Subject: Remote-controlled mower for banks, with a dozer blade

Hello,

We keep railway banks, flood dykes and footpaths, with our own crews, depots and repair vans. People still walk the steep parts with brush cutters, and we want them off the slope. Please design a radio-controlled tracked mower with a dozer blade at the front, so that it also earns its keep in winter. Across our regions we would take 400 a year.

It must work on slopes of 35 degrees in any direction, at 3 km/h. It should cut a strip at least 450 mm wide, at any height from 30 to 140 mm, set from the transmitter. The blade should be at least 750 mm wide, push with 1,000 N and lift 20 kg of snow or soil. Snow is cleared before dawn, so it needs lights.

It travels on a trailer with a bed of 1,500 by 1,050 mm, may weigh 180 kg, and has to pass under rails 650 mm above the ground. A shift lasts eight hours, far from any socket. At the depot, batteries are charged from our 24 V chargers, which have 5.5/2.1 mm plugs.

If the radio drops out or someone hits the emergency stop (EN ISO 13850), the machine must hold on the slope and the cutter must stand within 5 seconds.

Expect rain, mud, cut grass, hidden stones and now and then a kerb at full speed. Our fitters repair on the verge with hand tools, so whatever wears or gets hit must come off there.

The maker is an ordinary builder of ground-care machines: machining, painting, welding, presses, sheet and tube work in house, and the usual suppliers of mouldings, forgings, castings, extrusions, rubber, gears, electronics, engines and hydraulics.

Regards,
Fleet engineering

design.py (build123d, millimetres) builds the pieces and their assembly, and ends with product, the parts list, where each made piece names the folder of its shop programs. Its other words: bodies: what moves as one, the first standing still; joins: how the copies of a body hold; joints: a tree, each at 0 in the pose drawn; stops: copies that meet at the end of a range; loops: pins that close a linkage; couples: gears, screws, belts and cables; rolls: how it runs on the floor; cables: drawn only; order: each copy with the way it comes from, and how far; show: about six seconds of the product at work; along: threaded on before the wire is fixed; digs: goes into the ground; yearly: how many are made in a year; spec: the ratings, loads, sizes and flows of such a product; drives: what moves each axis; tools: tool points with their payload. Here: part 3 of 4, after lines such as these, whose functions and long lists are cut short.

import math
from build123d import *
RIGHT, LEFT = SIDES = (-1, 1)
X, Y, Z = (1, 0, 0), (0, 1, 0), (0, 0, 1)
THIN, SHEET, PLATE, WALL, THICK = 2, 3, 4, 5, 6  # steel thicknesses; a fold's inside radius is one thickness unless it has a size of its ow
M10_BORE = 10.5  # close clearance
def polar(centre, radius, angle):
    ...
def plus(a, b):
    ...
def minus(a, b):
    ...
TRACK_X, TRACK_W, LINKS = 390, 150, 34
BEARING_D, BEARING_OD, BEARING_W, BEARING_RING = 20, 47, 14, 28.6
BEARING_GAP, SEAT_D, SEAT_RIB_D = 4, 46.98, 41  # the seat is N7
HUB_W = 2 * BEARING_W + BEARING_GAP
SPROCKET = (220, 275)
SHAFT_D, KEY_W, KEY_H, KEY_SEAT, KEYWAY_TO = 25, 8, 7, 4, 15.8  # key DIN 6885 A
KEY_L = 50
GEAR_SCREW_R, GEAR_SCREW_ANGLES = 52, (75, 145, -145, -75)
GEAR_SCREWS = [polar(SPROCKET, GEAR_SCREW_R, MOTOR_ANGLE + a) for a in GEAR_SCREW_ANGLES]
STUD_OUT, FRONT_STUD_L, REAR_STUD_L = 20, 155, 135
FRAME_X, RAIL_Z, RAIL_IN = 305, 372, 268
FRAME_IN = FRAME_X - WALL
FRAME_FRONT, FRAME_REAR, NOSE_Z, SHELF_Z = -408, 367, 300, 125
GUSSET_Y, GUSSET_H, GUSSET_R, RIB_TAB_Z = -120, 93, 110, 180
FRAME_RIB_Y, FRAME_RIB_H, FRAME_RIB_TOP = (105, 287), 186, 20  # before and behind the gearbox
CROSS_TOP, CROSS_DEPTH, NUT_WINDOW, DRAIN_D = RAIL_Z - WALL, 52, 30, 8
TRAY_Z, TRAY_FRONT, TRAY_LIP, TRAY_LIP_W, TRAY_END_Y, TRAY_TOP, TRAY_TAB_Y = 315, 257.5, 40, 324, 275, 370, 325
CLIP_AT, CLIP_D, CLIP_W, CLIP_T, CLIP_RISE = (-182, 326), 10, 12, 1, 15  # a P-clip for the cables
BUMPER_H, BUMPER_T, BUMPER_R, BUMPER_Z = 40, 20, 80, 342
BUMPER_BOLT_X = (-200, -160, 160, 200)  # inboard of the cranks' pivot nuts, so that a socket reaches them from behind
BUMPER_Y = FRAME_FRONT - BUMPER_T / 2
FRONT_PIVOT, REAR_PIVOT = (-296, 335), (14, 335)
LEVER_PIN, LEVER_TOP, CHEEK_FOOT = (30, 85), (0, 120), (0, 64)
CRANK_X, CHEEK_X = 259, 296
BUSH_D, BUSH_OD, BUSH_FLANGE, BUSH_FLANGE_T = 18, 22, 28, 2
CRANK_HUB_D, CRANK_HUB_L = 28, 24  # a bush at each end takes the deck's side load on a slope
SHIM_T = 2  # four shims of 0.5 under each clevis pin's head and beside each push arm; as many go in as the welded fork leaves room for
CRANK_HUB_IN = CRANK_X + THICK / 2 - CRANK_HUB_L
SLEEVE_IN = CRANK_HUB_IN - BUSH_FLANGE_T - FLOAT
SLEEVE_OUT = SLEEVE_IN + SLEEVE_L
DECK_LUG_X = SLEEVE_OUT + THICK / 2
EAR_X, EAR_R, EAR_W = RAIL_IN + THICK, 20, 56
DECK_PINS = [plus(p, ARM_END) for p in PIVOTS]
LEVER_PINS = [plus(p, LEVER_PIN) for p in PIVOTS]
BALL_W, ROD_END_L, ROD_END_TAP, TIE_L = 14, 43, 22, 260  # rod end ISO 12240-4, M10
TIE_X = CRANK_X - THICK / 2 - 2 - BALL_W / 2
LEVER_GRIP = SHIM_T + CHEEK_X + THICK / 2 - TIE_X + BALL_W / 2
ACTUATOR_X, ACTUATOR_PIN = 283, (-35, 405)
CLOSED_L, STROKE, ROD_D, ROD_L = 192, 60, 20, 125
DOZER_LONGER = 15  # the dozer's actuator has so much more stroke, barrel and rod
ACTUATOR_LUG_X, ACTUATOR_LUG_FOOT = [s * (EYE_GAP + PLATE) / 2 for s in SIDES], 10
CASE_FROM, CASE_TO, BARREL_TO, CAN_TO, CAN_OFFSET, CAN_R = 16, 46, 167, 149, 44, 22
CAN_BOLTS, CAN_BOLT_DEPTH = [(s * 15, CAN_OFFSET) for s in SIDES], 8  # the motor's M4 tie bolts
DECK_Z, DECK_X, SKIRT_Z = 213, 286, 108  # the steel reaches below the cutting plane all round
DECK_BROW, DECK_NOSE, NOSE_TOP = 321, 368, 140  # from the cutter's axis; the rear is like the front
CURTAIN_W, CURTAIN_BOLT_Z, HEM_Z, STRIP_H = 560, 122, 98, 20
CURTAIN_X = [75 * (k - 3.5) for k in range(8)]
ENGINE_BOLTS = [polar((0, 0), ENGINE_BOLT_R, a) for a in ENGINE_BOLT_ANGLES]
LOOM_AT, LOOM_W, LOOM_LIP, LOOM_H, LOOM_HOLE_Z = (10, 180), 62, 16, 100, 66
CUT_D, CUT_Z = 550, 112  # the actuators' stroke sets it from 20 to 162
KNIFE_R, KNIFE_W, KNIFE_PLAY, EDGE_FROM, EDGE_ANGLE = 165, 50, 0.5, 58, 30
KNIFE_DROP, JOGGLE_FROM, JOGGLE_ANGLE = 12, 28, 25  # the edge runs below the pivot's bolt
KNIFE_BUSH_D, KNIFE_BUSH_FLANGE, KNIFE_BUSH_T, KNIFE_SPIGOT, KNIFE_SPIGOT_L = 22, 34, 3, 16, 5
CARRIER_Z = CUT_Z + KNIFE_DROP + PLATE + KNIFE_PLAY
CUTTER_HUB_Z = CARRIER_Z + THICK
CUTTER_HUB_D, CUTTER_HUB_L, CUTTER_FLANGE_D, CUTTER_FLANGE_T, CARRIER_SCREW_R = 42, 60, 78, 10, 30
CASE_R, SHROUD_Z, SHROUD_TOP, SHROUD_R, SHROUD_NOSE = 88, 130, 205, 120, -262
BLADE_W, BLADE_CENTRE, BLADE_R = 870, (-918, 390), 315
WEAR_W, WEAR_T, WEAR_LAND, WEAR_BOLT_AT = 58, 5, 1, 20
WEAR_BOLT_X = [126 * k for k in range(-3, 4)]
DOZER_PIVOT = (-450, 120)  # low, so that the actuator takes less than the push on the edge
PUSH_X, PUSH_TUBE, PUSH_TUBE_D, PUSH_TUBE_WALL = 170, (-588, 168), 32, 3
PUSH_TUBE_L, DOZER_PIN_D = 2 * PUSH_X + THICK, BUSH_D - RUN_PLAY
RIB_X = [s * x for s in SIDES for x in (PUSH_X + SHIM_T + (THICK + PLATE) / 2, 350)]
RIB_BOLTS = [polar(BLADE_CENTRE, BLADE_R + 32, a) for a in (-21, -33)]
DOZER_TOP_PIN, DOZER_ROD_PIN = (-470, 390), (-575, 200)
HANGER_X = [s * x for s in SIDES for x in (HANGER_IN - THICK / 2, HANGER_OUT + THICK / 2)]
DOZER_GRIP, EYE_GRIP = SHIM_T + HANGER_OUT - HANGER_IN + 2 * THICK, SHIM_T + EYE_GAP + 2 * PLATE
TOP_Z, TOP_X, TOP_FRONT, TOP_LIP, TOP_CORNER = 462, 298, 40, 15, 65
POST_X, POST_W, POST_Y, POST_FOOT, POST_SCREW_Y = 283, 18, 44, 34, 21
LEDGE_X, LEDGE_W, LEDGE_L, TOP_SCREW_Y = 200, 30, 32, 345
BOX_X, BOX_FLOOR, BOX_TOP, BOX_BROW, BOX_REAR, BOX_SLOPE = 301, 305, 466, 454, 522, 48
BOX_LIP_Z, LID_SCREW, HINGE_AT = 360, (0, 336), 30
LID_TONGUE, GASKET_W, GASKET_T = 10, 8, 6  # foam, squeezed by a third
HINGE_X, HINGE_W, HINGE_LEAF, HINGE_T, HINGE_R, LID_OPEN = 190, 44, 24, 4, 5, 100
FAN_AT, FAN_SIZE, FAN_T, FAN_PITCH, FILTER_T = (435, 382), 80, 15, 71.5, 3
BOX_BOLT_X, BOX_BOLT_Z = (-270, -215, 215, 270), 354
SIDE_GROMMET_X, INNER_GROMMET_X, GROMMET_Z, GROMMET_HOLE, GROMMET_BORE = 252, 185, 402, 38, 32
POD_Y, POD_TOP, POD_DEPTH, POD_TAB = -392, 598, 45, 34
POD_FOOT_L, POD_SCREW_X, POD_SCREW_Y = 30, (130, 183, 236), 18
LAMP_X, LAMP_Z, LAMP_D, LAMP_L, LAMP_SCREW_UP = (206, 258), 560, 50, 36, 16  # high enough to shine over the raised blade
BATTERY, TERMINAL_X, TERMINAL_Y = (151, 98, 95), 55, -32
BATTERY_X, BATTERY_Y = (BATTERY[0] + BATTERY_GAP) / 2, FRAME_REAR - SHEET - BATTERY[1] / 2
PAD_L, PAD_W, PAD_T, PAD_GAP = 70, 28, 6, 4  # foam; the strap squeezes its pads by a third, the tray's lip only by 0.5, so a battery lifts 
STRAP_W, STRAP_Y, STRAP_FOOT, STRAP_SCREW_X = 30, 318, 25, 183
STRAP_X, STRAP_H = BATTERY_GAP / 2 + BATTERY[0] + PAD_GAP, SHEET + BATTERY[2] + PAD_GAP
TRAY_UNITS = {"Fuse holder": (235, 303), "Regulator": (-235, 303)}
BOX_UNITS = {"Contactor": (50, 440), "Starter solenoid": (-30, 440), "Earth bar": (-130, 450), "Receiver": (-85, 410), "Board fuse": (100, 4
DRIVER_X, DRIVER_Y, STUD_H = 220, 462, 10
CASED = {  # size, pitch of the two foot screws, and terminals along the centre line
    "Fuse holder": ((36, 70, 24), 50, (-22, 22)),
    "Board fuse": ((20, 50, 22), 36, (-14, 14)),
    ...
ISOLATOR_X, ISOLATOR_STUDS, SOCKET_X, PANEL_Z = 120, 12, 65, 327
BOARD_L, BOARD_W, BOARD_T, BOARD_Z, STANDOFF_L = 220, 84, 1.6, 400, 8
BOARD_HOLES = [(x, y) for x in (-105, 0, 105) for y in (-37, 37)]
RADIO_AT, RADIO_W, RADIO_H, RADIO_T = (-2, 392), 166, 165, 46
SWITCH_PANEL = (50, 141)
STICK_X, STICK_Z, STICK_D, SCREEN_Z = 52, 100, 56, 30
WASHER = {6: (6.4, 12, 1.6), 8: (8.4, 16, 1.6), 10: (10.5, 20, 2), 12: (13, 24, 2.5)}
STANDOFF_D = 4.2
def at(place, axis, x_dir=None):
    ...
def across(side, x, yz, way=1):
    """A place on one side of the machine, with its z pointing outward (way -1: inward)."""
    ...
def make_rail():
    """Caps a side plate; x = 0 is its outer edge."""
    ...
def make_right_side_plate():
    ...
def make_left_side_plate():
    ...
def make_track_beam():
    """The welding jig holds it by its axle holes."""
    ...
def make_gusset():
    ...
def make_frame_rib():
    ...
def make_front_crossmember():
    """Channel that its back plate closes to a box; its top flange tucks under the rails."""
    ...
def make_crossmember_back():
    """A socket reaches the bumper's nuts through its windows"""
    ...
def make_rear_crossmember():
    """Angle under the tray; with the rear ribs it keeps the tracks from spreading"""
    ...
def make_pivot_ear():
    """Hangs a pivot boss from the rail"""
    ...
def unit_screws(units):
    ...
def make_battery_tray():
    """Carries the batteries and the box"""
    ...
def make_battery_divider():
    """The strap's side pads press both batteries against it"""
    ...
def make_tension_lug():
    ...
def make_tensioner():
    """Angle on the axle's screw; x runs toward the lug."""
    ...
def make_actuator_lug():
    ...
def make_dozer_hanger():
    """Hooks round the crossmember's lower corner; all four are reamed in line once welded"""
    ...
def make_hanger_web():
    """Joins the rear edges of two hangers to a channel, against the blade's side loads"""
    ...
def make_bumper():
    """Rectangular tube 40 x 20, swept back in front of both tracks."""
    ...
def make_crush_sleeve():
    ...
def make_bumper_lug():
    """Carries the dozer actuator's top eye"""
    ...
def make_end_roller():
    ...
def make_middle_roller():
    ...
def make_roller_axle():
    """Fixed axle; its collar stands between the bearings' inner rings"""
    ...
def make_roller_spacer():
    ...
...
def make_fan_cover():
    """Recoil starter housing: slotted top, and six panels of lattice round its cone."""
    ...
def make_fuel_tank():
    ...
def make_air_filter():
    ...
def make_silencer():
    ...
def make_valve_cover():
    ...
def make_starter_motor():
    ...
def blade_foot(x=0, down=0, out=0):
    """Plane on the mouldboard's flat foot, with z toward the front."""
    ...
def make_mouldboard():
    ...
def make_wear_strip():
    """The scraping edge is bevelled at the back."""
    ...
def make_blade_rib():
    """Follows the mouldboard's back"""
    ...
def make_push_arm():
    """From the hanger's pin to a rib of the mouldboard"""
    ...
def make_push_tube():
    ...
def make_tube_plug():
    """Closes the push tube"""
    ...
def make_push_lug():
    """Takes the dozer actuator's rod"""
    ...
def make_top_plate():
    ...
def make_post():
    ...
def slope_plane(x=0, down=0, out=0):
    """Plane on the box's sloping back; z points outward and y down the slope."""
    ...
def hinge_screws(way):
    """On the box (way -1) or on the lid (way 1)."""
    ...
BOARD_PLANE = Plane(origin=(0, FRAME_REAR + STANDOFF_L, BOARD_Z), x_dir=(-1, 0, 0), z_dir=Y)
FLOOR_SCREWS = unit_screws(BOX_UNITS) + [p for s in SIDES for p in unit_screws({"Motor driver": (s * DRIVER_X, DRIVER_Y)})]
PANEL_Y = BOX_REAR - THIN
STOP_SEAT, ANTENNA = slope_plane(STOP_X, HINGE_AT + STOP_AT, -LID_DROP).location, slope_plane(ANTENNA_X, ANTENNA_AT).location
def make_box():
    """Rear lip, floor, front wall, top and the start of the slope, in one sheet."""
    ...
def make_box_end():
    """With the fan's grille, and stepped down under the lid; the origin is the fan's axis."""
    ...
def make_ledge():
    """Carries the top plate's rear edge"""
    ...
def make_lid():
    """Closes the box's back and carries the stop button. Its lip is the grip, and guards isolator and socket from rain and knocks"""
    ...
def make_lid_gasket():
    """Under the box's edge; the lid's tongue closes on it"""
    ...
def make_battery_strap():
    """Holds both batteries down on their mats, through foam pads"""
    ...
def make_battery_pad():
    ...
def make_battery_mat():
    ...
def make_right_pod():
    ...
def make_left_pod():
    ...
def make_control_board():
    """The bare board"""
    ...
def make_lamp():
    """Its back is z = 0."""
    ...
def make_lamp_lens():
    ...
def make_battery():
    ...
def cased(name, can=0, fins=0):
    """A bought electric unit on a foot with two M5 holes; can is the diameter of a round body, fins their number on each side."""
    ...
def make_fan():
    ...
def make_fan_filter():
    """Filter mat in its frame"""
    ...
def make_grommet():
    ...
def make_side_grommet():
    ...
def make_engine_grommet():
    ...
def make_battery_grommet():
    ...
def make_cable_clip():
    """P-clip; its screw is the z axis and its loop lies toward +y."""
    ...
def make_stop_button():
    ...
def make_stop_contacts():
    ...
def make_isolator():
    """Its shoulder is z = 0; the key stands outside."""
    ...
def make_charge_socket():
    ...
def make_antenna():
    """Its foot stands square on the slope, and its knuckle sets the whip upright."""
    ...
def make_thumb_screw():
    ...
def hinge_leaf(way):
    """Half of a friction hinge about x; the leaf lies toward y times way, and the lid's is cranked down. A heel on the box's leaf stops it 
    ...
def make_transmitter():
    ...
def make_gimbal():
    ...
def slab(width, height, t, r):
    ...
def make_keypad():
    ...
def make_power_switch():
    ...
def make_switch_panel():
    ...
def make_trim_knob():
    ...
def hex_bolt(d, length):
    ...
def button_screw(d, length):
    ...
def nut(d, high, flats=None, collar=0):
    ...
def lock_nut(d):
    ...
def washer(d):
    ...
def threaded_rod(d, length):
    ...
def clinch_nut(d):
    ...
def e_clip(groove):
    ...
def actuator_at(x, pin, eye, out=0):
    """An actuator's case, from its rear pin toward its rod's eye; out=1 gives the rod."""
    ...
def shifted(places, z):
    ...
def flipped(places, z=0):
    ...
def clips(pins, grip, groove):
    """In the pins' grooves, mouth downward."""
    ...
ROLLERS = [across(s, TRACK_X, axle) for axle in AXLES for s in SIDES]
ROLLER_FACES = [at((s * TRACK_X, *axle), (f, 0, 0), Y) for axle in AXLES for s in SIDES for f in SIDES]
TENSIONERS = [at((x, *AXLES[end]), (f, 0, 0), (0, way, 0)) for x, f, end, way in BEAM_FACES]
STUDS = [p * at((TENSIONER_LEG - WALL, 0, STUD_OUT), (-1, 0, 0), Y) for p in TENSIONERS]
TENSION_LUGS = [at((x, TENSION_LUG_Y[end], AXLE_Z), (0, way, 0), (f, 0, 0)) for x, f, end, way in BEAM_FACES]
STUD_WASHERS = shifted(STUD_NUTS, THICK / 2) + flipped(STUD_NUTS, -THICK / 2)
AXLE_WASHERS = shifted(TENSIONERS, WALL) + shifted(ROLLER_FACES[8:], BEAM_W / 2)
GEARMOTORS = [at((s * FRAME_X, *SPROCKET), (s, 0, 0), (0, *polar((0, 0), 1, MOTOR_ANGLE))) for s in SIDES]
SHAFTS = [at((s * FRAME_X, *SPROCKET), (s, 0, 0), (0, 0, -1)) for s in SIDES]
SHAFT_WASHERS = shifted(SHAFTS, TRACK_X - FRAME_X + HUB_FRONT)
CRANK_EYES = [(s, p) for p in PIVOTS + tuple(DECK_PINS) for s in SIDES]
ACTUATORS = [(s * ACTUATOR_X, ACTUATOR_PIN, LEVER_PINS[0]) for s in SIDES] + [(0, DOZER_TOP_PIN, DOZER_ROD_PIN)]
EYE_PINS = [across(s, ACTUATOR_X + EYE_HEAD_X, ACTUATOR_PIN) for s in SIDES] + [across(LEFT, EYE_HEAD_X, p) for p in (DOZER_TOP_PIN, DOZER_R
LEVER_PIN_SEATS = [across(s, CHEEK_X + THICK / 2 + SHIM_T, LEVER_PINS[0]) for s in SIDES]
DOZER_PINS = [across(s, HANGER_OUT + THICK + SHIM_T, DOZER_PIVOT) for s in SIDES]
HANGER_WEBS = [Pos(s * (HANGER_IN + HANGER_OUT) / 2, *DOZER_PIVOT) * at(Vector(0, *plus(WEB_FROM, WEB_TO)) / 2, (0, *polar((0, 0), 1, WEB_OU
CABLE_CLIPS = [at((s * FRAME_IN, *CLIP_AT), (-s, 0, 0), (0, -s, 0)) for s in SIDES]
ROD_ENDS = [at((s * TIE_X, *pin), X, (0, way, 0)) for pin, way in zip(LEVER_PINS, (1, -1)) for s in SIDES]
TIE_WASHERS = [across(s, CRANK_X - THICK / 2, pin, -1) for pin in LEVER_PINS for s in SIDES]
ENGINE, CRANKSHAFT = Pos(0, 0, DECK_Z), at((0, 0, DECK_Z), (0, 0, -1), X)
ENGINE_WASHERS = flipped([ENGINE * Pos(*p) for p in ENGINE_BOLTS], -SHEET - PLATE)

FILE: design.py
KNIVES = [Rot(Z=a) * Pos(KNIFE_R, 0, CUT_Z) for a in (0, 180)]
CURTAINS = [at((0, s * DECK_NOSE, CURTAIN_BOLT_Z), (0, s, 0), (-s, 0, 0)) for s in SIDES]
CURTAIN_BOLTS = [p * Pos(x, 0, 2 * SHEET) for p in CURTAINS for x in CURTAIN_X]
BLADE = Pos(0, *BLADE_CENTRE)
WEAR_BOLTS = [BLADE * blade_foot(x, WEAR_BOLT_AT).location for x in WEAR_BOLT_X]
RIB_BOLT_SEATS = [across(s, PUSH_X - THICK / 2, p, -1) for s in SIDES for p in RIB_BOLTS]
BUMPER_BOLTS = [at((x, FRAME_FRONT - BUMPER_T, BUMPER_Z), (0, -1, 0), X) for x in BUMPER_BOLT_X]
LAMPS = [at((s * x, POD_Y + POD_DEPTH - THIN, LAMP_Z), (0, -1, 0), X) for s in SIDES for x in LAMP_X]
BOX_BOLTS = [at((x, FRAME_REAR + THIN, BOX_BOLT_Z), Y, X) for x in BOX_BOLT_X]
FANS = [across(s, BOX_X, FAN_AT, -1) for s in SIDES]
FAN_HOLES = [p * Pos(a * FAN_PITCH / 2, b * FAN_PITCH / 2) for p in FANS for a in SIDES for b in SIDES]
TOP_SCREWS = [Pos(s * LEDGE_X, TOP_SCREW_Y, TOP_Z) for s in SIDES]
HINGES = [slope_plane(s * HINGE_X, HINGE_AT, HINGE_R).location for s in SIDES]
HINGE_SEATS = hinge_screws(-1) + hinge_screws(1)
SIDE_GROMMETS, INNER_GROMMETS = ([at((s * x, FRAME_REAR + THIN / 2, GROMMET_Z), (0, -s, 0), (s, 0, 0)) for s in SIDES] for x in (SIDE_GROMMET_X, INNER_GROMMET_X))
STANDOFFS = [BOARD_PLANE.location * Pos(*p) for p in BOARD_HOLES]
FLOOR_Z, TRAY_FLOOR = BOX_FLOOR + THIN, TRAY_Z + SHEET
STRAP_SCREWS = [Pos(s * STRAP_SCREW_X, STRAP_Y, TRAY_FLOOR + SHEET) for s in SIDES]
PADS = [p for s in SIDES for p in (at((s * BATTERY_X, TRAY_FRONT + SHEET, TRAY_Z + TRAY_LIP - PAD_W / 2 - 2), Y, X), at((s * BATTERY_X, STRAP_Y, TRAY_FLOOR + STRAP_H), (0, 0, -1), X),
                                   at((s * STRAP_X, STRAP_Y, TRAY_FLOOR + STRAP_H / 2), (-s, 0, 0), Z))]
UNIT = {name: (*p, z) for units, z in ((TRAY_UNITS, TRAY_FLOOR), (BOX_UNITS, FLOOR_Z)) for name, p in units.items()}
ISOLATOR, SOCKET, THUMB = (at((x, PANEL_Y, z), Y, X) for x, z in ((ISOLATOR_X, PANEL_Z), (SOCKET_X, PANEL_Z), LID_SCREW))
RADIO = Pos(*RADIO_AT, BOX_TOP)
radio_face = lambda x, z, out=0: RADIO * at((x, -out, z), (0, -1, 0), X)


def copies(piece, places):
    return [piece.moved(place) for place in places]


if __name__ == "__main__":
    assembly = Compound(children=[
        Pos(-FRAME_X, 0, 0) * make_right_side_plate(),  # Right side plate-1
        Pos(FRAME_X, 0, 0) * make_left_side_plate(),  # Left side plate-1
        *copies(make_rail(), [at((s * FRAME_X, 0, RAIL_Z - WALL / 2), (0, 0, s), (s, 0, 0)) for s in SIDES]),  # Rail
        Pos(0, FRAME_FRONT, 0) * make_front_crossmember(),  # Front crossmember-1
        Pos(0, FRAME_FRONT + CROSS_DEPTH, 0) * make_crossmember_back(),  # Crossmember back-1
        Pos() * make_battery_tray(),  # Battery tray-1
        Pos(0, BATTERY_Y, TRAY_FLOOR) * make_battery_divider(),  # Battery divider-1
        Pos(0, FRAME_RIB_Y[1] - PLATE / 2, TRAY_Z) * make_rear_crossmember(),  # Rear crossmember-1
        *copies(make_track_beam(), [Pos(s * TRACK_X, 0, 0) for s in SIDES]),  # Track beam
        *copies(make_gusset(), [at((s * FRAME_X, GUSSET_Y, SHELF_Z + WALL), Z, (s, 0, 0)) for s in SIDES]),  # Gusset
        *copies(make_frame_rib(), [at((s * FRAME_X, y, SHELF_Z + WALL), Z, (s, 0, 0)) for s in SIDES for y in FRAME_RIB_Y]),  # Frame rib
        *copies(make_pivot_boss(), [across(s, SLEEVE_OUT, p) for s, p in CRANK_EYES[:4]]),  # Pivot boss
        *copies(make_pivot_ear(), [Pos(s * EAR_X, *p) for s, p in CRANK_EYES[:4]]),  # Pivot ear
        *copies(make_tension_lug(), TENSION_LUGS),  # Tension lug
        *copies(make_actuator_lug(), [Pos(s * ACTUATOR_X + x, *ACTUATOR_PIN) for s in SIDES for x in ACTUATOR_LUG_X]),  # Actuator lug
        *copies(make_dozer_hanger(), [Pos(x, *DOZER_PIVOT) for x in HANGER_X]),  # Dozer hanger
        *copies(make_hanger_web(), HANGER_WEBS),  # Hanger web
        *copies(make_cable_clip(), CABLE_CLIPS),  # Cable clip
        *copies(button_screw(5, 16), flipped(CABLE_CLIPS, -WALL)),  # Clip screw
        *copies(lock_nut(5), shifted(CABLE_CLIPS, 2 * CLIP_T)),  # Clip nut
        Pos(0, BUMPER_Y, BUMPER_Z) * make_bumper(),  # Bumper-1
        *copies(make_bumper_lug(), [Pos(x, *DOZER_TOP_PIN) for x in ACTUATOR_LUG_X]),  # Bumper lug
        *copies(make_crush_sleeve(), flipped(BUMPER_BOLTS)),  # Crush sleeve
        *copies(washer(10), BUMPER_BOLTS),  # Bumper washer
        *copies(hex_bolt(10, 40), shifted(BUMPER_BOLTS, WASHER[10][2])),  # Bumper bolt
        *copies(lock_nut(10), flipped(BUMPER_BOLTS, -BUMPER_T - PLATE)),  # Bumper nut
        *copies(make_end_roller(), ROLLERS[:4]),  # End roller
        *copies(make_middle_roller(), ROLLERS[4:]),  # Middle roller
        *copies(make_roller_axle(), ROLLERS),  # Roller axle
        *copies(ring(BEARING_OD, BEARING_RING + 0.2, BEARING_W), shifted(ROLLER_FACES, BEARING_GAP / 2)),  # Bearing outer ring
        *copies(ring(BEARING_RING, BEARING_D, BEARING_W), shifted(ROLLER_FACES, BEARING_GAP / 2)),  # Bearing inner ring
        *copies(make_roller_spacer(), shifted(ROLLER_FACES, HUB_W / 2)),  # Roller spacer
        *copies(make_tensioner(), TENSIONERS),  # Tensioner
        *copies(threaded_rod(10, FRONT_STUD_L), STUDS[:4]),  # Front tension stud
        *copies(threaded_rod(10, REAR_STUD_L), STUDS[4:]),  # Rear tension stud
        *copies(washer(10), STUD_WASHERS),  # Tension washer
        *copies(nut(10, 8.4), shifted(STUD_WASHERS, WASHER[10][2])),  # Tension nut
        *copies(washer(10), AXLE_WASHERS),  # Axle washer
        *copies(hex_bolt(10, 25), shifted(AXLE_WASHERS, WASHER[10][2])),  # Axle screw
        *copies(make_gearbox(), GEARMOTORS),  # Gearbox
        *copies(make_track_motor(), GEARMOTORS),  # Track motor
        *copies(make_output_shaft(), SHAFTS),  # Output shaft
        *copies(button_screw(8, 16), [across(s, FRAME_IN, p, -1) for s in SIDES for p in GEAR_SCREWS]),  # Gearbox screw
        *copies(make_key(), [p * Pos(SHAFT_D / 2 - KEY_SEAT, 0, z) for p, z in (*((p, (SHOULDER + SHAFT_END) / 2) for p in SHAFTS), (CRANKSHAFT, (CRANK_SHOULDER + CRANK_END) / 2))]),  # Key
        *copies(make_sprocket(), shifted(SHAFTS, TRACK_X - FRAME_X)),  # Sprocket
        *copies(make_shaft_washer(), SHAFT_WASHERS),  # Shaft washer
        *copies(hex_bolt(8, 20), shifted(SHAFT_WASHERS, THICK)),  # Sprocket screw
        *copies(make_track(), [Pos(s * TRACK_X, 0, 0) for s in SIDES]),  # Track
        *copies(make_front_crank(), [Pos(s * CRANK_X, *FRONT_PIVOT) for s in SIDES]),  # Front crank
        *copies(make_rear_crank(), [Pos(s * CRANK_X, *REAR_PIVOT) for s in SIDES]),  # Rear crank
        *copies(make_lever_cheek(), [Pos(s * CHEEK_X, *FRONT_PIVOT) for s in SIDES]),  # Lever cheek
        *copies(make_lever_bridge(), [Pos(s * (CHEEK_X + CRANK_X) / 2, *plus(FRONT_PIVOT, CHEEK_FOOT)) for s in SIDES]),  # Lever bridge
        Pos(0, *plus(FRONT_PIVOT, LEVER_TOP)) * make_cross_tube(),  # Cross tube-1
        *copies(make_crank_hub(), [across(s, CRANK_HUB_IN, p) for s, p in CRANK_EYES]),  # Crank hub
        *copies(make_bush(), [across(s, x, p, way) for x, way in ((CRANK_HUB_IN + CRANK_HUB_L, 1), (CRANK_HUB_IN, -1)) for s, p in CRANK_EYES] + [across(s, PUSH_X - THICK / 2, DOZER_PIVOT, -1) for s in SIDES]),  # Bush
        *copies(make_pivot_sleeve(), [across(s, SLEEVE_IN, p) for s, p in CRANK_EYES]),  # Pivot sleeve
        *copies(washer(12), [across(s, SLEEVE_IN, p, -1) for s, p in CRANK_EYES]),  # Pivot washer
        *copies(hex_bolt(12, 90), [across(s, FRAME_X, p) for s, p in CRANK_EYES[:4]]),  # Pivot bolt
        *copies(hex_bolt(12, 55), [across(s, SLEEVE_IN - WASHER[12][2], p, -1) for s, p in CRANK_EYES[4:]]),  # Deck bolt
        *copies(lock_nut(12), [across(s, SLEEVE_IN - WASHER[12][2], p, -1) for s, p in CRANK_EYES[:4]] + [across(s, SLEEVE_OUT + THICK, p) for s, p in CRANK_EYES[4:]]),  # Pivot nut
        *copies(make_rod_end(), ROD_ENDS),  # Rod end
        *copies(make_rod_end_ball(), ROD_ENDS),  # Rod end ball
        *copies(threaded_rod(10, TIE_L), [at((s * TIE_X, (LEVER_PINS[0][0] + LEVER_PINS[1][0] + TIE_L) / 2, LEVER_PINS[0][1]), Y) for s in SIDES]),  # Tie rod
        *copies(nut(10, 5), [p * at((ROD_END_L, 0, 0), X, Y) for p in ROD_ENDS]),  # Jam nut
        *copies(washer(10), TIE_WASHERS),  # Tie washer
        *copies(lock_nut(10), shifted(TIE_WASHERS[2:], WASHER[10][2] + BALL_W)),  # Tie nut
        *copies(make_lever_pin(), LEVER_PIN_SEATS),  # Lever pin
        *copies(hex_bolt(10, 35), [across(s, CRANK_X + THICK / 2, LEVER_PINS[1]) for s in SIDES]),  # Tie bolt
        *copies(make_eye_spacer(), [across(s, CRANK_X + THICK / 2, LEVER_PINS[0]) for s in SIDES]),  # Eye spacer
        *copies(make_actuator_case(), [actuator_at(*a) for a in ACTUATORS[:2]]),  # Actuator case
        *copies(make_actuator_motor(), [actuator_at(*a) for a in ACTUATORS[:2]]),  # Actuator motor
        *copies(make_actuator_rod(), [actuator_at(*a, 1) for a in ACTUATORS[:2]]),  # Actuator rod
        actuator_at(*ACTUATORS[2]) * make_dozer_actuator_case(),  # Dozer actuator case-1
        actuator_at(*ACTUATORS[2]) * make_actuator_motor(),  # Dozer actuator motor-1
        actuator_at(*ACTUATORS[2], 1) * make_dozer_actuator_rod(),  # Dozer actuator rod-1
        *copies(make_eye_pin(), EYE_PINS),  # Eye pin
        *copies(e_clip(8), clips(EYE_PINS, EYE_GRIP, 8) + clips(LEVER_PIN_SEATS, LEVER_GRIP, 8)),  # Eye clip
        ENGINE * make_deck(),  # Deck-1
        Pos(0, 0, DECK_Z - SHEET - PLATE) * make_engine_ring(),  # Engine ring-1
        *copies(make_deck_lug(), [Pos(s * DECK_LUG_X, *p) for s, p in CRANK_EYES[4:]]),  # Deck lug
        Pos(*LOOM_AT, DECK_Z) * make_loom_bracket(),  # Loom bracket-1
        CURTAINS[0] * make_curtain(),  # Front curtain-1
        CURTAINS[1] * make_curtain(),  # Rear curtain-1
        *copies(make_curtain_strip(), shifted(CURTAINS, SHEET)),  # Curtain strip
        *copies(washer(6), CURTAIN_BOLTS),  # Curtain washer

        *copies(hex_bolt(6, 20), shifted(CURTAIN_BOLTS, WASHER[6][2])),  # Curtain bolt
        *copies(lock_nut(6), flipped(CURTAIN_BOLTS, -3 * SHEET)),  # Curtain nut
        ENGINE * make_engine_block(),  # Engine block-1
        CRANKSHAFT * make_crankshaft(),  # Crankshaft-1
        ENGINE * make_engine_shroud(),  # Engine shroud-1
        ENGINE * Pos(0, 0, SHROUD_TOP) * make_fan_cover(),  # Fan cover-1
        ENGINE * make_fuel_tank(),  # Fuel tank-1
        ENGINE * make_air_filter(),  # Air filter-1
        ENGINE * make_silencer(),  # Silencer-1
        ENGINE * make_valve_cover(),  # Valve cover-1
        ENGINE * make_starter_motor(),  # Starter motor-1
        ENGINE * make_flywheel_brake(),  # Flywheel brake-1
        *copies(washer(8), ENGINE_WASHERS),  # Engine washer
        *copies(hex_bolt(8, 25), shifted(ENGINE_WASHERS, WASHER[8][2])),  # Engine bolt
        Pos(0, 0, CUTTER_HUB_Z) * make_cutter_hub(),  # Cutter hub-1
        Pos(0, 0, CARRIER_Z) * make_blade_carrier(),  # Blade carrier-1
        *copies(hex_bolt(8, 16), flipped([Pos(0, s * CARRIER_SCREW_R, CARRIER_Z) for s in SIDES])),  # Carrier screw
        Pos(0, 0, CARRIER_Z - WASHER[10][2]) * washer(10),  # Cutter washer-1
        Pos(0, 0, CARRIER_Z - WASHER[10][2]) * Rot(X=180) * hex_bolt(10, 35),  # Cutter bolt-1
        *copies(make_swing_blade(), KNIVES),  # Swing blade
        *copies(make_blade_bush(), shifted(KNIVES, KNIFE_DROP)),  # Blade bush
        *copies(hex_bolt(10, 30), flipped(KNIVES, KNIFE_DROP - KNIFE_BUSH_T)),  # Blade bolt
        *copies(lock_nut(10), shifted(KNIVES, CUTTER_HUB_Z - CUT_Z)),  # Blade nut
        BLADE * make_mouldboard(),  # Mouldboard-1
        *copies(make_blade_rib(), [Pos(x, 0, 0) * BLADE for x in RIB_X]),  # Blade rib
        WEAR_BOLTS[3] * make_wear_strip(),  # Wear strip-1
        *copies(button_screw(6, 16), shifted(WEAR_BOLTS, WEAR_T)),  # Strip bolt
        *copies(lock_nut(6), flipped(WEAR_BOLTS, -SHEET)),  # Strip nut
        *copies(make_push_arm(), [Pos(s * PUSH_X, *DOZER_PIVOT) for s in SIDES]),  # Push arm
        Pos(0, *PUSH_TUBE) * make_push_tube(),  # Push tube-1
        *copies(make_tube_plug(), [across(s, PUSH_TUBE_L / 2, PUSH_TUBE) for s in SIDES]),  # Tube plug
        *copies(make_push_lug(), [Pos(x, *PUSH_TUBE) for x in ACTUATOR_LUG_X]),  # Push lug
        *copies(hex_bolt(10, 30), RIB_BOLT_SEATS),  # Rib bolt
        *copies(lock_nut(10), flipped(RIB_BOLT_SEATS, -THICK - SHIM_T - PLATE)),  # Rib nut
        *copies(make_dozer_pin(), DOZER_PINS),  # Dozer pin
        *copies(ring(20, M10_BORE, SHIM_T), flipped(EYE_PINS + LEVER_PIN_SEATS) + flipped(RIB_BOLT_SEATS, -THICK)),  # Shim
        *copies(ring(25, BUSH_D, SHIM_T), flipped(DOZER_PINS)),  # Dozer shim
        *copies(e_clip(12), clips(DOZER_PINS, DOZER_GRIP, 12)),  # Dozer clip
        Pos(0, POD_Y, 0) * make_right_pod(),  # Right pod-1
        Pos(0, POD_Y, 0) * make_left_pod(),  # Left pod-1
        *copies(hex_bolt(5, 10), [Pos(s * x, POD_Y + POD_SCREW_Y, CROSS_TOP + THIN) for s in SIDES for x in POD_SCREW_X]),  # Pod screw
        *copies(make_lamp(), LAMPS),  # Lamp body
        *copies(make_lamp_lens(), shifted(LAMPS, LAMP_L)),  # LED lamp
        *copies(button_screw(5, 10), flipped([p * Pos(0, LAMP_SCREW_UP) for p in LAMPS], -THIN)),  # Lamp screw
        Pos(0, 0, TOP_Z) * make_top_plate(),  # Top plate-1
        *copies(make_post(), [Pos(s * POST_X, POST_Y, RAIL_Z) for s in SIDES]),  # Post
        *copies(hex_bolt(5, 10), [Pos(s * POST_X, POST_SCREW_Y, RAIL_Z + SHEET) for s in SIDES]),  # Post screw
        *copies(button_screw(6, 12), TOP_SCREWS),  # Top screw
        *copies(clinch_nut(6), flipped(TOP_SCREWS, -SHEET - PLATE)),  # Ledge nut
        Pos() * make_box(),  # Box-1
        *copies(make_box_end(), [Pos(s * (BOX_X + THIN / 2), *FAN_AT) for s in SIDES]),  # Box end
        *copies(make_ledge(), [Pos(s * LEDGE_X, FRAME_REAR, TOP_Z - SHEET) for s in SIDES]),  # Ledge
        *copies(hex_bolt(8, 16), BOX_BOLTS),  # Box bolt
        *copies(lock_nut(8), flipped(BOX_BOLTS, -THIN - SHEET)),  # Box nut
        Pos() * make_lid(),  # Lid-1
        slope_plane(0, HINGE_AT - 1 - GASKET_W / 2, -THIN).location * make_lid_gasket(),  # Lid gasket-1
        *copies(hinge_leaf(-1), HINGES),  # Fixed hinge leaf
        *copies(hinge_leaf(1), HINGES),  # Lid hinge leaf
        *copies(button_screw(4, 10), shifted(HINGE_SEATS, HINGE_T)),  # Hinge screw
        *copies(clinch_nut(4), flipped(HINGE_SEATS, -THIN)),  # Hinge nut
        THUMB * Pos(0, 0, THIN) * make_thumb_screw(),  # Thumb screw-1
        THUMB * Pos(0, 0, -THIN) * Rot(X=180) * clinch_nut(6),  # Lid nut-1
        STOP_SEAT * make_stop_button(),  # Stop button-1
        STOP_SEAT * Pos(0, 0, -THIN) * make_stop_contacts(),  # Stop contacts-1
        *copies(make_fan_filter(), FANS),  # Fan filter
        *copies(make_fan(), shifted(FANS, FILTER_T)),  # Fan
        *copies(button_screw(4, 30), flipped(FAN_HOLES, -THIN)),  # Fan screw
        *copies(lock_nut(4), shifted(FAN_HOLES, FILTER_T + FAN_T)),  # Fan nut
        *copies(make_side_grommet(), SIDE_GROMMETS),  # Side grommet
        INNER_GROMMETS[0] * make_engine_grommet(),  # Engine grommet-1
        INNER_GROMMETS[1] * make_battery_grommet(),  # Battery grommet-1
        at((*LOOM_AT, DECK_Z + LOOM_HOLE_Z), X) * make_grommet(),  # Grommet-1
        BOARD_PLANE.location * make_control_board(),  # Control board-1
        *copies(ring(STANDOFF_D, 3, STANDOFF_L), shifted(STANDOFFS, -STANDOFF_L)),  # Standoff
        *copies(button_screw(3, 6), shifted(STANDOFFS, BOARD_T)),  # Board screw
        *copies(cased("Motor driver", fins=5), [Pos(s * DRIVER_X, DRIVER_Y, FLOOR_Z) for s in SIDES]),  # Motor driver
        Pos(UNIT["Contactor"]) * cased("Contactor", can=44),  # Contactor-1
        Pos(UNIT["Starter solenoid"]) * cased("Starter solenoid", can=40),  # Starter solenoid-1
        Pos(UNIT["Earth bar"]) * cased("Earth bar"),  # Earth bar-1
        Pos(UNIT["Receiver"]) * cased("Receiver"),  # Receiver-1
        Pos(UNIT["Board fuse"]) * cased("Board fuse"),  # Board fuse-1
        Pos(UNIT["Charge fuse"]) * cased("Charge fuse"),  # Charge fuse-1
        Pos(UNIT["Fuse holder"]) * cased("Fuse holder"),  # Fuse holder-1
        Pos(UNIT["Regulator"]) * cased("Regulator", fins=3),  # Regulator-1
        *copies(button_screw(5, 10), flipped([Pos(*p, BOX_FLOOR) for p in FLOOR_SCREWS] + [Pos(*p, TRAY_Z) for p in unit_screws(TRAY_UNITS)])),  # Unit screw
        ISOLATOR * Pos(0, 0, -THIN) * make_isolator(),  # Isolator-1
        ISOLATOR * nut(22, 5, 27),  # Isolator nut-1
        SOCKET * make_charge_socket(),  # Charge socket-1
        SOCKET * Pos(0, 0, -THIN) * Rot(X=180) * nut(8, 4),  # Socket nut-1
        ANTENNA * make_antenna(),  # Antenna-1
        ANTENNA * Pos(0, 0, -THIN) * Rot(X=180) * nut(6, 3.2),  # Antenna nut-1
        *copies(make_battery(), [Pos(s * BATTERY_X, BATTERY_Y, TRAY_FLOOR + SHEET) for s in SIDES]),  # Battery
        *copies(make_battery_mat(), [Pos(s * BATTERY_X, BATTERY_Y, TRAY_FLOOR) for s in SIDES]),  # Battery mat
        Pos(0, STRAP_Y, TRAY_FLOOR) * make_battery_strap(),  # Battery strap-1
        *copies(make_battery_pad(), PADS),  # Battery pad
        *copies(hex_bolt(6, 12), STRAP_SCREWS),  # Strap screw
        *copies(clinch_nut(6), flipped(STRAP_SCREWS, -2 * SHEET)),  # Strap nut
        RADIO * make_transmitter(),  # Transmitter-1
        *copies(make_gimbal(), [radio_face(s * STICK_X, STICK_Z, 3) for s in SIDES]),  # Gimbal
        radio_face(0, SCREEN_Z, -2) * slab(60, 38, 2, 1),  # Display-1
        *copies(make_keypad(), [radio_face(s * 40, SCREEN_Z) for s in SIDES]),  # Keypad
        radio_face(0, STICK_Z + 12, 3) * make_power_switch(),  # Power slide-1
        *copies(make_switch_panel(), [radio_face(s * SWITCH_PANEL[0], SWITCH_PANEL[1], 3) * Rot(Z=-s * 20) for s in SIDES]),  # Switch panel
        *copies(make_trim_knob(), [radio_face(s * 10, STICK_Z + 41, 3) for s in SIDES]),  # Trim knob
    ])


# ---------------------------------------------------------------- product

def n(piece, *numbers):
    return [f"{piece}-{k}" for k in numbers or (1,)]


def upto(piece, last, first=1):
    return n(piece, *range(first, last + 1))


def one(*pieces):
    return [f"{piece}-1" for piece in pieces]


def made(finish, material, *pieces):
    return {p: {"folder": p.lower().replace(" ", "_"), "material": material, "finish": finish} for p in pieces}


def standard(name, *pieces, **words):
    return {p: {"bought": name, **words} for p in pieces}


def unit(name, finish, material, grams, *threads):
    return {"bought": name, "finish": finish, "material": material, "grams": grams, **({"threads": list(threads)} if threads else {})}


def thread(d, start, end, pitch=None, male=False):
    return {"male": male, "d": d, "pitch": pitch or {4: 0.7, 5: 0.8, 6: 1, 8: 1.25, 10: 1.5}[d], "from": list(start), "to": list(end)}


def foot_threads(name):
    return [thread(5, (*p, 0), (*p, 9)) for p in unit_screws({name: (0, 0)})]


BLUE, BLACK, GREY, ZINC = "#0a6fd0 paint", "#1c1d20 paint", "#383d47 paint", "zinc steel"
S235, S355, DC01, FREE = "mild steel S235", "structural steel S355", "steel DC01", "free-cutting steel 11SMnPb30"
ALU, STEEL = "aluminium A380", "steel C45"
ENGINE_UNIT = "vertical-shaft petrol motor 224 cc 4.5 kW, 24 V electric start, 1500 W flywheel generator, flywheel brake 6 N m with 24 V release"
GEARMOTOR = "brushless geared motor 24 V 500 W, gearbox 40:1, Hall sensors, spring-applied brake 2.4 N m"
ACTUATOR = f"linear actuator 24 V 60 W 2200 N, {STROKE} mm stroke, self-locking screw, limit switches"
DOZER_ACTUATOR = f"linear actuator 24 V 60 W 3500 N, 6000 N static, {STROKE + DOZER_LONGER} mm stroke, self-locking screw, limit switches"
BEARING = "sealed ball bearing 6204-2RS C3"
TRANSMITTER = "radio transmitter 2.4 GHz, 8 channels"
LAMP, HINGE, ROD_END = "round LED lamp 24 V 6 W, 50 mm", "friction hinge 44 x 48, offset 6, 1.5 N m, stop at 100 degrees", "rod end ISO 12240-4 female M10"
ENGINE_PARTS = one("Engine block", "Engine shroud", "Fan cover", "Fuel tank", "Air filter", "Silencer", "Valve cover", "Starter motor", "Flywheel brake")
RADIO_PARTS = one("Transmitter", "Display", "Power slide") + upto("Gimbal", 2) + upto("Keypad", 2) + upto("Trim knob", 2) + upto("Switch panel", 2)
ACTUATOR_PARTS = [[f"{piece} {part}-{k}" for part in ("case", "motor", "rod")] for piece, k in (("Actuator", 1), ("Actuator", 2), ("Dozer actuator", 1))]
WALL_GROMMETS = upto("Side grommet", 2) + one("Engine grommet", "Battery grommet")
CAN_HOLES = [thread(4, (*p, CASE_TO), (*p, CASE_TO - CAN_BOLT_DEPTH - 3)) for p in CAN_BOLTS]
CAN_SCREWS = [thread(4, (*p, CASE_TO), (*p, CASE_TO - CAN_BOLT_DEPTH), male=True) for p in CAN_BOLTS]

pieces = {
    **made(BLUE, S355, "Right side plate", "Left side plate", "Dozer hanger"),
    **made(BLUE, S235, "Rail", "Front crossmember", "Crossmember back", "Track beam", "Rear crossmember", "Battery tray", "Gusset", "Frame rib", "Pivot boss", "Pivot ear", "Tension lug", "Actuator lug", "Top plate", "Post", "Ledge", "Hanger web"),
    **made(BLUE, DC01, "Box", "Box end", "Lid", "Right pod", "Left pod", "Battery divider"),
    **made(BLACK, S235, "Bumper", "Bumper lug", "Tensioner", "Lever cheek", "Lever bridge", "Cross tube", "Deck", "Engine ring", "Deck lug", "Curtain strip", "Battery strap", "Push tube", "Push lug", "Crank hub"),
    **made(BLACK, S355, "Front crank", "Rear crank", "Push arm", "Blade carrier"),
    **made(BLACK, DC01, "Loom bracket"),
    **made(GREY, S355, "Mouldboard", "Blade rib"),
    **made("#4a505a paint", "wear steel 450 HB", "Wear strip"),
    **made("blackened steel", "alloy steel 42CrMo4", "Swing blade"),
    **made("blackened steel", STEEL, "Blade bush"),
    **made("black rubber", "rubber NR", "Battery mat"),
    **{name: {"folder": "curtain", "material": "rubber NR", "finish": "black rubber"} for name in ("Front curtain", "Rear curtain")},
    **made("black rubber", "foam", "Battery pad"),
    **made(ZINC, "cast iron", "End roller", "Middle roller"),
    **made(ZINC, "ductile iron", "Sprocket"),
    **made(ZINC, FREE, "Roller spacer", "Eye spacer", "Crush sleeve"),
    **made(ZINC, STEEL, "Roller axle", "Pivot sleeve", "Eye pin", "Lever pin", "Dozer pin", "Cutter hub"),
    **made("blackened steel", S355, "Shaft washer"),
    **made("green", "FR4", "Control board"),
    **standard("ISO4017 M12x90", "Pivot bolt"),
    **standard("ISO4017 M12x55", "Deck bolt"),
    **standard("ISO4017 M10x40", "Bumper bolt"),
    **standard("ISO4017 M10x35", "Cutter bolt", "Tie bolt"),
    **standard("ISO4017 M10x30", "Blade bolt", "Rib bolt"),
    **standard("ISO4017 M10x25", "Axle screw", finish="blackened steel"),
    **standard("ISO4017 M8x25", "Engine bolt"),
    **standard("ISO4017 M8x20", "Sprocket screw"),
    **standard("ISO4017 M8x16", "Carrier screw", "Box bolt"),
    **standard("ISO4017 M6x20", "Curtain bolt"),
    **standard("ISO4017 M6x12", "Strap screw"),
    **standard("ISO4017 M5x10", "Post screw", "Pod screw"),
    **standard("ISO7380 M8x16", "Gearbox screw"),
    **standard("ISO7380 M6x16", "Strip bolt", finish="#4a505a paint"),
    **standard("ISO7380 M6x12", "Top screw", finish=ZINC),
    **standard("ISO7380 M5x16", "Clip screw", finish=ZINC),
    **standard("ISO7380 M5x10", "Lamp screw", "Unit screw"),
    **standard("ISO7380 M4x30", "Fan screw", finish=ZINC),
    **standard("ISO7380 M4x10", "Hinge screw"),
    **standard("ISO7380 M3x6", "Board screw"),
    **standard("ISO7040 M12", "Pivot nut"),
    **standard("ISO7040 M10", "Bumper nut", "Tie nut", "Blade nut", "Rib nut"),
    **standard("ISO7040 M8", "Box nut"),
    **standard("ISO7040 M6", "Strip nut", "Curtain nut"),
    **standard("ISO7040 M5", "Clip nut"),
    **standard("ISO10511 M4", "Fan nut"),
    **standard("ISO4032 M10", "Tension nut", finish="blackened steel"),
    **standard("ISO4035 M10", "Jam nut"),
    **standard("ISO4035 M8x1", "Socket nut"),
    **standard("ISO4035 M6x0.75", "Antenna nut"),
    **standard("ISO7089 M12", "Pivot washer"),
    **standard("ISO7089 M10", "Axle washer", "Tie washer", "Cutter washer", "Bumper washer", "Tension washer"),
    **standard("ISO7089 M8", "Engine washer"),
    **standard("ISO7089 M6", "Curtain washer"),
    **standard(f"ROD M10x{FRONT_STUD_L}", "Front tension stud", finish="blackened steel"),
    **standard(f"ROD M10x{REAR_STUD_L}", "Rear tension stud", finish="blackened steel"),
    **standard(f"ROD M10x{TIE_L}", "Tie rod"),
    **standard("DIN6799 8", "Eye clip"),
    **standard("DIN6799 12", "Dozer clip"),
    **standard("CLINCH M4", "Hinge nut"),
    **standard("CLINCH M6", "Lid nut", "Ledge nut", "Strap nut"),
    **standard("STANDOFF M3x8", "Standoff"),
    **standard("JACK 5.5x2.1", "Charge socket"),
    "Bearing outer ring": unit(BEARING, "steel", "bearing steel 100Cr6", 74),
    "Bearing inner ring": unit(BEARING, "steel", "bearing steel 100Cr6", 33),
    "Track": unit("rubber track belt 150 x 60 x 34, steel cords", "#3a3b3e rubber", "rubber NR", 7500),
    "Gearbox": unit(GEARMOTOR, "aluminium", ALU, 2850, *[thread(8, (*p, 0), (*p, 16)) for p in (polar((0, 0), GEAR_SCREW_R, a) for a in GEAR_SCREW_ANGLES)]),
    "Track motor": unit(GEARMOTOR, BLACK, STEEL, 3800),
    "Output shaft": unit(GEARMOTOR, "steel", STEEL, 350, thread(8, (0, 0, SHAFT_END), (0, 0, SHAFT_END - 24))),
    "Key": unit(f"parallel key DIN 6885 A {KEY_W} x {KEY_H} x {KEY_L}", "steel", STEEL, 21),
    "Bush": unit(f"flanged bronze bush {BUSH_D} x {BUSH_OD} x {THICK + BUSH_FLANGE_T}", "bronze", "sintered bronze", 10),
    "Shim": unit("shim washers 10.5 x 20 x 0.5, pack of four", ZINC, DC01, 3.6),
    "Dozer shim": unit("shim washers DIN 988 18 x 25 x 0.5, pack of four", ZINC, DC01, 3.7),
    "Rod end": unit(ROD_END, "brass", STEEL, 60, thread(10, (ROD_END_L, 0, 0), (ROD_END_L - ROD_END_TAP, 0, 0))),
    "Rod end ball": unit(ROD_END, "steel", "bearing steel 100Cr6", 16),
    "Actuator case": unit(ACTUATOR, "aluminium", ALU, 620, *CAN_HOLES),
    "Actuator motor": unit(ACTUATOR, "#6c737b paint", STEEL, 480, *CAN_SCREWS),
    "Actuator rod": unit(ACTUATOR, "chrome", "stainless steel 304", 150),
    "Dozer actuator case": unit(DOZER_ACTUATOR, "aluminium", ALU, 700, *CAN_HOLES),
    "Dozer actuator motor": unit(DOZER_ACTUATOR, "#6c737b paint", STEEL, 480, *CAN_SCREWS),
    "Dozer actuator rod": unit(DOZER_ACTUATOR, "chrome", "stainless steel 304", 170),
    "Engine block": unit(ENGINE_UNIT, "#4a4b4e paint", ALU, 9000, *[thread(8, (*p, 0), (*p, 16)) for p in ENGINE_BOLTS]),
    "Crankshaft": unit(ENGINE_UNIT, "#55565a paint", STEEL, 6000, thread(10, (0, 0, CRANK_END), (0, 0, CRANK_END - 30))),
    "Engine shroud": unit(ENGINE_UNIT, "#2f3034 plastic", "PP", 700),
    "Fan cover": unit(ENGINE_UNIT, "#3a3b40 plastic", "PA6-GF30", 600),
    "Fuel tank": unit(ENGINE_UNIT, "#25262a plastic", "HDPE", 500),
    "Air filter": unit(ENGINE_UNIT, "#2f3034 plastic", "PP", 400),
    "Silencer": unit(ENGINE_UNIT, "#2b2b2c paint", DC01, 1100),
    "Valve cover": unit(ENGINE_UNIT, ZINC, DC01, 200),
    "Starter motor": unit(ENGINE_UNIT, BLACK, STEEL, 1200),
    "Flywheel brake": unit(ENGINE_UNIT, ZINC, STEEL, 300),
    "Lamp body": unit(LAMP, BLACK, ALU, 80, thread(5, (0, LAMP_SCREW_UP, 0), (0, LAMP_SCREW_UP, 12))),
    "LED lamp": unit(LAMP, "#eef6ff plastic", "PC", 8),
    "Fixed hinge leaf": unit(HINGE, BLACK, "zinc", 30),
    "Lid hinge leaf": unit(HINGE, BLACK, "zinc", 22),
    "Thumb screw": unit("knurled thumb screw DIN 464 M6x10", ZINC, STEEL, 28, thread(6, (0, 0, 0), (0, 0, -10), male=True)),
    "Stop button": unit("emergency stop button 22 mm, twist release", "#d0201c plastic", "PC", 30, thread(22, (0, 0, 0), (0, 0, -16), 1, True)),
    "Stop contacts": unit("switch contact block 22 mm, 1 NC + 1 NO, 10 A", "black plastic", "PA6-GF30 V0", 40, thread(22, (0, 0, 0), (0, 0, -15), 1)),
    "Fan": unit("fan 80 x 80 x 15, 24 V 2 W", "black plastic", "PBT-GF30 V0", 60),  # the right one blows in, the left one out
    "Tube plug": unit("ribbed end plug for tube 32 x 3", "black plastic", "LDPE", 5),
    "Fan filter": unit("washable air filter mat 80 x 80 x 3, in its frame", "black plastic", "PP", 8),
    "Lid gasket": unit(f"self-adhesive EPDM foam seal strip {GASKET_W} x {GASKET_T}", "black rubber", "foam", 5),
    "Grommet": unit("rubber grommet 38 x 32 x 2", "black rubber", "rubber EPDM", 4),
    **{name: unit(f"blind rubber grommet 38 x 2, pierced for {count}", "black rubber", "rubber EPDM", 8)
       for name, count in (("Side grommet", "four cables of 4 to 10 mm"), ("Engine grommet", "four cables of 4 and 7 mm"), ("Battery grommet", "one cable of 7 mm"))},
    "Cable clip": unit(f"cable P-clip {CLIP_D} mm, for M5", "black plastic", "PA6", 2),
    "Motor driver": unit("brushless motor driver 24 V 25 A, 50 A peak, with brake output", "aluminium", "aluminium 6063-T6", 380, *foot_threads("Motor driver")),
    "Contactor": unit("DC contactor 100 A, 24 V coil", "black plastic", "PA6-GF30 V0", 220, *foot_threads("Contactor")),
    "Starter solenoid": unit("starter solenoid 100 A, 24 V coil", "brass", STEEL, 180, *foot_threads("Starter solenoid")),
    "Earth bar": unit("insulated bus bar, three studs, 150 A", "black plastic", "PA6-GF30 V0", 70, *foot_threads("Earth bar")),
    "Receiver": unit("radio receiver 2.4 GHz, 8 channels, 5 V, with failsafe", "black plastic", "ABS", 15, *foot_threads("Receiver")),
    "Fuse holder": unit("fuse holder with 80 A strip fuse", "black plastic", "PA6-GF30 V0", 70, *foot_threads("Fuse holder")),
    "Board fuse": unit("fuse holder with 20 A blade fuse", "black plastic", "PA6-GF30 V0", 25, *foot_threads("Board fuse")),
    "Charge fuse": unit("fuse holder with 3 A blade fuse", "black plastic", "PA6-GF30 V0", 25, *foot_threads("Charge fuse")),
    "Regulator": unit("rectifier regulator 28 V 55 A", "aluminium", ALU, 300, *foot_threads("Regulator")),
    "Isolator": unit("battery isolator switch 100 A with key", "#c8201c plastic", "PA6-GF30 V0", 110, thread(22, (0, 0, 0), (0, 0, 16), 1.5, True)),
    "Isolator nut": unit("panel nut M22x1.5", "black plastic", "PA6", 3, thread(22, (0, 0, 0), (0, 0, 5), 1.5)),
    "Antenna": unit("whip antenna 2.4 GHz with knuckle, sealed bulkhead", "black plastic", "TPU", 12, thread(6, (0, 0, 0), (0, 0, -10), 0.75, True)),
    "Battery": unit("sealed lead-acid battery 12 V 12 Ah, M5 terminals", "#202124 plastic", "ABS", 3700),
    "Transmitter": unit(TRANSMITTER, "#dfe3ee plastic", "ABS", 400),
    "Gimbal": unit(TRANSMITTER, "black plastic", "ABS", 40),
    "Display": unit(TRANSMITTER, "#3f7480 plastic", "acrylic", 15),
    "Keypad": unit(TRANSMITTER, "#2a8fd0 plastic", "ABS", 3),
    "Power slide": unit(TRANSMITTER, "#3a7fb5 plastic", "ABS", 3),
    "Switch panel": unit(TRANSMITTER, "#55606c plastic", "ABS", 8),
    "Trim knob": unit(TRANSMITTER, "black plastic", "ABS", 2),
}

HANDS = ("right", "left")
ROLLER_NAMES = [f"{hand} {place} roller" for place in ("front", "rear", "middle") for hand in HANDS]
ROLLER_COPIES = upto("End roller", 4) + upto("Middle roller", 2)
STUD_COPIES = upto("Front tension stud", 4) + upto("Rear tension stud", 4)
ACTUATOR_NAMES = ("right lift", "left lift", "dozer")
SIDE_PLATES = one("Right side plate", "Left side plate")
CRANKS = upto("Front crank", 2) + upto("Rear crank", 2)


def eyes(*numbers):
    """Hubs of the cranks, each with its outer and its inner bush."""
    return n("Crank hub", *numbers) + n("Bush", *numbers, *[k + len(CRANK_EYES) for k in numbers])


# Clevis pins turn freely in lug and eye alike; each is listed with its lugs
bodies = {
    "frame": SIDE_PLATES,
    **{f"{hand} sprocket": [f"{p}-{k}" for p in ("Sprocket", "Output shaft", "Key", "Shaft washer", "Sprocket screw")] for k, hand in enumerate(HANDS, 1)},
    **{name: [copy] + n("Bearing outer ring", 2 * k - 1, 2 * k) for k, (name, copy) in enumerate(zip(ROLLER_NAMES, ROLLER_COPIES), 1)},
    "front cranks": one("Cross tube") + [f"{p}-{k}" for p in ("Front crank", "Lever cheek", "Lever bridge", "Lever pin", "Eye spacer", "Tie washer", "Rod end ball") for k in (1, 2)] + eyes(1, 2, 5, 6) + n("Eye clip", 5, 6) + n("Shim", 5, 6),
    **{f"{hand} rear crank": n("Rear crank", k) + n("Tie bolt", k) + n("Tie nut", k) + eyes(k + 2, k + 6) + n("Tie washer", k + 2) + n("Rod end ball", k + 2) for k, hand in enumerate(HANDS, 1)},
    **{f"{hand} tie rod": n("Tie rod", k) + n("Rod end", k, k + 2) + n("Jam nut", k, k + 2) for k, hand in enumerate(HANDS, 1)},
    **{f"{name} actuator": [case, motor] for name, (case, motor, _) in zip(ACTUATOR_NAMES, ACTUATOR_PARTS)},
    **{f"{name} rod": [rod] for name, (*_, rod) in zip(ACTUATOR_NAMES, ACTUATOR_PARTS)},
    "deck": one("Deck", "Engine ring", "Loom bracket", "Front curtain", "Rear curtain") + ENGINE_PARTS + upto("Deck lug", 4) + upto("Deck bolt", 4) + upto("Pivot sleeve", 8, 5) + upto("Pivot washer", 8, 5) + upto("Pivot nut", 8, 5)
    + upto("Curtain strip", 2) + upto("Curtain washer", 16) + upto("Curtain bolt", 16) + upto("Curtain nut", 16) + upto("Engine washer", 3) + upto("Engine bolt", 3) + one("Grommet"),
    "cutter": one("Crankshaft", "Cutter hub", "Blade carrier", "Cutter washer", "Cutter bolt") + n("Key", 3) + [f"{p}-{k}" for p in ("Carrier screw", "Blade bush", "Blade bolt", "Blade nut") for k in (1, 2)],
    **{f"swing blade {k}": n("Swing blade", k) for k in (1, 2)},
    "dozer": one("Mouldboard", "Wear strip", "Push tube") + upto("Blade rib", 4) + upto("Strip bolt", 7) + upto("Strip nut", 7) + upto("Push arm", 2) + upto("Push lug", 2) + upto("Rib bolt", 4) + upto("Rib nut", 4)
    + n("Shim", 4, 7, 8, 9, 10) + upto("Tube plug", 2) + n("Bush", 17, 18) + n("Eye pin", 4) + n("Eye clip", 4),
    "lid": one("Lid", "Stop button", "Stop contacts") + upto("Lid hinge leaf", 2) + upto("Hinge screw", 8, 5) + upto("Hinge nut", 8, 5),
    "thumb screw": one("Thumb screw"),
}


def joined(how, firsts, seconds):
    return [[a, b, how] for a, b in zip(firsts, seconds if isinstance(seconds, list) else [seconds] * len(firsts))]


twice = lambda names: [name for name in names for _ in range(2)]
# Welds are MAG. Steel screws in tapped metal and clinch nuts take medium threadlocker, which is not listed as a join
joins = [
    *[join for member in one("Front crossmember", "Crossmember back", "Battery tray", "Rear crossmember") for join in joined("weld", SIDE_PLATES, member)],
    *joined("weld", one("Crossmember back") + upto("Rail", 2), "Front crossmember-1"), *joined("weld", one("Rear crossmember", "Battery divider"), "Battery tray-1"),
    *joined("weld", SIDE_PLATES * 2, upto("Track beam", 2) + upto("Rail", 2)),
    *[join for pair in (SIDE_PLATES, upto("Track beam", 2)) for join in joined("weld", upto("Gusset", 2) + upto("Frame rib", 4), pair + twice(pair))],
    *joined("weld", upto("Pivot boss", 4) + upto("Pivot ear", 4), SIDE_PLATES * 2 + upto("Rail", 2) * 2), *joined("weld", upto("Pivot ear", 4), upto("Pivot boss", 4)),
    *joined("weld", STUD_COPIES, upto("Tensioner", 8)),
    *joined("weld", upto("Tension lug", 8), twice(upto("Track beam", 2)) * 2), *joined("weld", upto("Actuator lug", 4), twice(upto("Rail", 2))),
    *joined("weld", upto("Dozer hanger", 4), "Front crossmember-1"), *joined("weld", upto("Dozer hanger", 4), twice(upto("Hanger web", 2))), *joined("weld", upto("Bumper lug", 2), "Bumper-1"),
    *joined("weld", upto("Crank hub", 8), CRANKS * 2),
    *joined("weld", upto("Front crank", 2) + upto("Lever cheek", 2), "Cross tube-1"), *joined("weld", upto("Lever bridge", 2) * 2, upto("Front crank", 2) + upto("Lever cheek", 2)),
    *joined("weld", upto("Deck lug", 4) + one("Engine ring", "Loom bracket"), "Deck-1"), *joined("weld", upto("Blade rib", 4), "Mouldboard-1"),
    *joined("weld", upto("Push arm", 2) + upto("Push lug", 2), "Push tube-1"),
    *joined("weld", upto("Post", 2), "Top plate-1"), *joined("weld", upto("Box end", 2) + upto("Ledge", 2), "Box-1"),
    *joined("press", upto("Bearing outer ring", 12), twice(ROLLER_COPIES)), *joined("press", upto("Bearing inner ring", 12), twice(upto("Roller axle", 6))),
    *joined("press", upto("Bush", 18), upto("Crank hub", 8) * 2 + upto("Push arm", 2)),
    *joined("press", upto("Standoff", 6) + upto("Hinge nut", 4) + one("Lid nut"), "Box-1"), *joined("press", upto("Hinge nut", 8, 5), "Lid-1"),
    *joined("press", upto("Ledge nut", 2), upto("Ledge", 2)), *joined("press", upto("Strap nut", 2), "Battery tray-1"), *joined("press", upto("Tube plug", 2), "Push tube-1"),
    *joined("glue", upto("Battery mat", 2) + n("Battery pad", 1, 4), "Battery tray-1"), *joined("glue", n("Battery pad", 2, 3, 5, 6), "Battery strap-1"), ["Lid gasket-1", "Box-1", "glue"],
    *joined("snap", WALL_GROMMETS, "Box-1"), ["Grommet-1", "Loom bracket-1", "snap"],
    *joined("snap", upto("Eye clip", 6) + upto("Dozer clip", 2), upto("Eye pin", 4) + upto("Lever pin", 2) + upto("Dozer pin", 2)),
    ["Transmitter-1", "Box-1", "rests"],  # parked; at work the operator carries it
]


def hinge(name, on, place, axis=X, **words):
    return {"name": name, "type": "hinge", "on": on, "moves": words.pop("moves", name), "at": list(place), "axis": list(axis), **words}


def stroke(pin, eye, longer):
    """A rod's whole travel, from limit switch to limit switch."""
    return [round(length - math.dist(pin, eye), 1) for length in (CLOSED_L + longer, CLOSED_L + STROKE + 2 * longer)]


# The end axles also slide along their slots to tension the tracks; their screws clamp them there, and they have no joint of their own
joints = [
    *[hinge(f"{hand} sprocket", "frame", (s * TRACK_X, *SPROCKET)) for s, hand in zip(SIDES, HANDS)],
    *[hinge(name, "frame", place.position) for name, place in zip(ROLLER_NAMES, ROLLERS)],
    hinge("front cranks", "frame", (-CRANK_X, *FRONT_PIVOT)),
    *[hinge(f"{hand} rear crank", "frame", (s * CRANK_X, *REAR_PIVOT)) for s, hand in zip(SIDES, HANDS)],
    *[hinge(f"{hand} tie rod", "front cranks", (s * TIE_X, *LEVER_PINS[0])) for s, hand in zip(SIDES, HANDS)],
    hinge("deck", "front cranks", (-CRANK_X, *DECK_PINS[0])),
    hinge("cutter", "deck", (0, 0, DECK_Z), (0, 0, -1)),
    *[hinge(f"swing blade {k}", "cutter", place.position, Z, holds_by="load") for k, place in enumerate(KNIVES, 1)],
    hinge("dozer", "frame", (-PUSH_X, *DOZER_PIVOT)),
    *[hinge(f"{name} actuator", "frame", (x, *pin)) for name, (x, pin, _) in zip(ACTUATOR_NAMES, ACTUATORS)],
    *[{"name": f"{name} rod", "type": "slide", "on": f"{name} actuator", "moves": f"{name} rod", "at": [x, *eye], "axis": list(Vector(0, *minus(eye, pin)).normalized()), "range": stroke(pin, eye, longer),
       "holds_by": [case, rod]}  # the screw inside locks itself
      for name, (x, pin, eye), (case, _, rod), longer in zip(ACTUATOR_NAMES, ACTUATORS, ACTUATOR_PARTS, (0, 0, DOZER_LONGER))],
    {"name": "thumb screw", "type": "screw", "on": "frame", "moves": "thumb screw", "at": list(THUMB.position), "axis": Y, "pitch": 1, "range": [0, 3600], "comes_out": True},
    hinge("lid", "frame", HINGES[0].position, range=[0, LID_OPEN], after={"thumb screw": 3600}, holds_by=one("Fixed hinge leaf", "Lid hinge leaf")),
]

loops = [
    *[{"between": [f"{hand} tie rod", f"{hand} rear crank"], "at": [s * TIE_X, *LEVER_PINS[1]], "axis": X} for s, hand in zip(SIDES, HANDS)],
    *[{"between": ["deck", f"{hand} rear crank"], "at": [s * CRANK_X, *DECK_PINS[1]], "axis": X} for s, hand in zip(SIDES, HANDS)],
    *[{"between": [f"{name} rod", lever], "at": [x, *eye], "axis": X} for name, (x, _, eye), lever in zip(ACTUATOR_NAMES, ACTUATORS, ("front cranks", "front cranks", "dozer"))],
]

couples = [{"follows": name, "drive": f"{HANDS[k % 2]} sprocket", "between": [copy, f"Sprocket-{k % 2 + 1}"], "belt": f"Track-{k % 2 + 1}"} for k, (name, copy) in enumerate(zip(ROLLER_NAMES, ROLLER_COPIES[:4]))]

drives = [
    *[{"joint": f"{hand} sprocket", "by": n("Gearbox", k) + n("Output shaft", k), "rated": 54, "peak": 108, "speed": 456, "brake": True} for k, hand in enumerate(HANDS, 1)],  # 3 km/h
    *[{"joint": f"{name} rod", "by": [case, rod], "rated": force, "peak": force, "speed": speed, "brake": True}
      for name, (case, _, rod), force, speed in zip(ACTUATOR_NAMES, ACTUATOR_PARTS, (2200, 2200, 3500), (8, 8, 5))],
    {"joint": "cutter", "by": one("Engine block", "Crankshaft"), "rated": 13, "peak": 14, "speed": 2800 * 6, "brake": True},  # the flywheel brake and the engine's drag stop it in about 2 s
]


def terminal(name, k, way, place=None):
    """The k-th stud of a cased unit, and the way that its lug points."""
    (_, _, high), _, studs = CASED[name]
    return "frame", plus(place or UNIT[name], (0, studs[k], high + STUD_H / 2)), way


def driver(side, k, way):
    return terminal("Motor driver", k, way, (side * DRIVER_X, DRIVER_Y, FLOOR_Z))


def battery(side, outer, way):
    return "frame", (side * (BATTERY_X + outer * TERMINAL_X), BATTERY_Y + TERMINAL_Y, TRAY_FLOOR + SHEET + BATTERY[2] + 5), way


def socket(place, point, way, body="frame"):
    """Where a lead enters a bought unit, in that unit's own coordinates."""
    return body, tuple((place * Pos(point)).position), tuple(Plane(place * at(point, way)).z_dir)
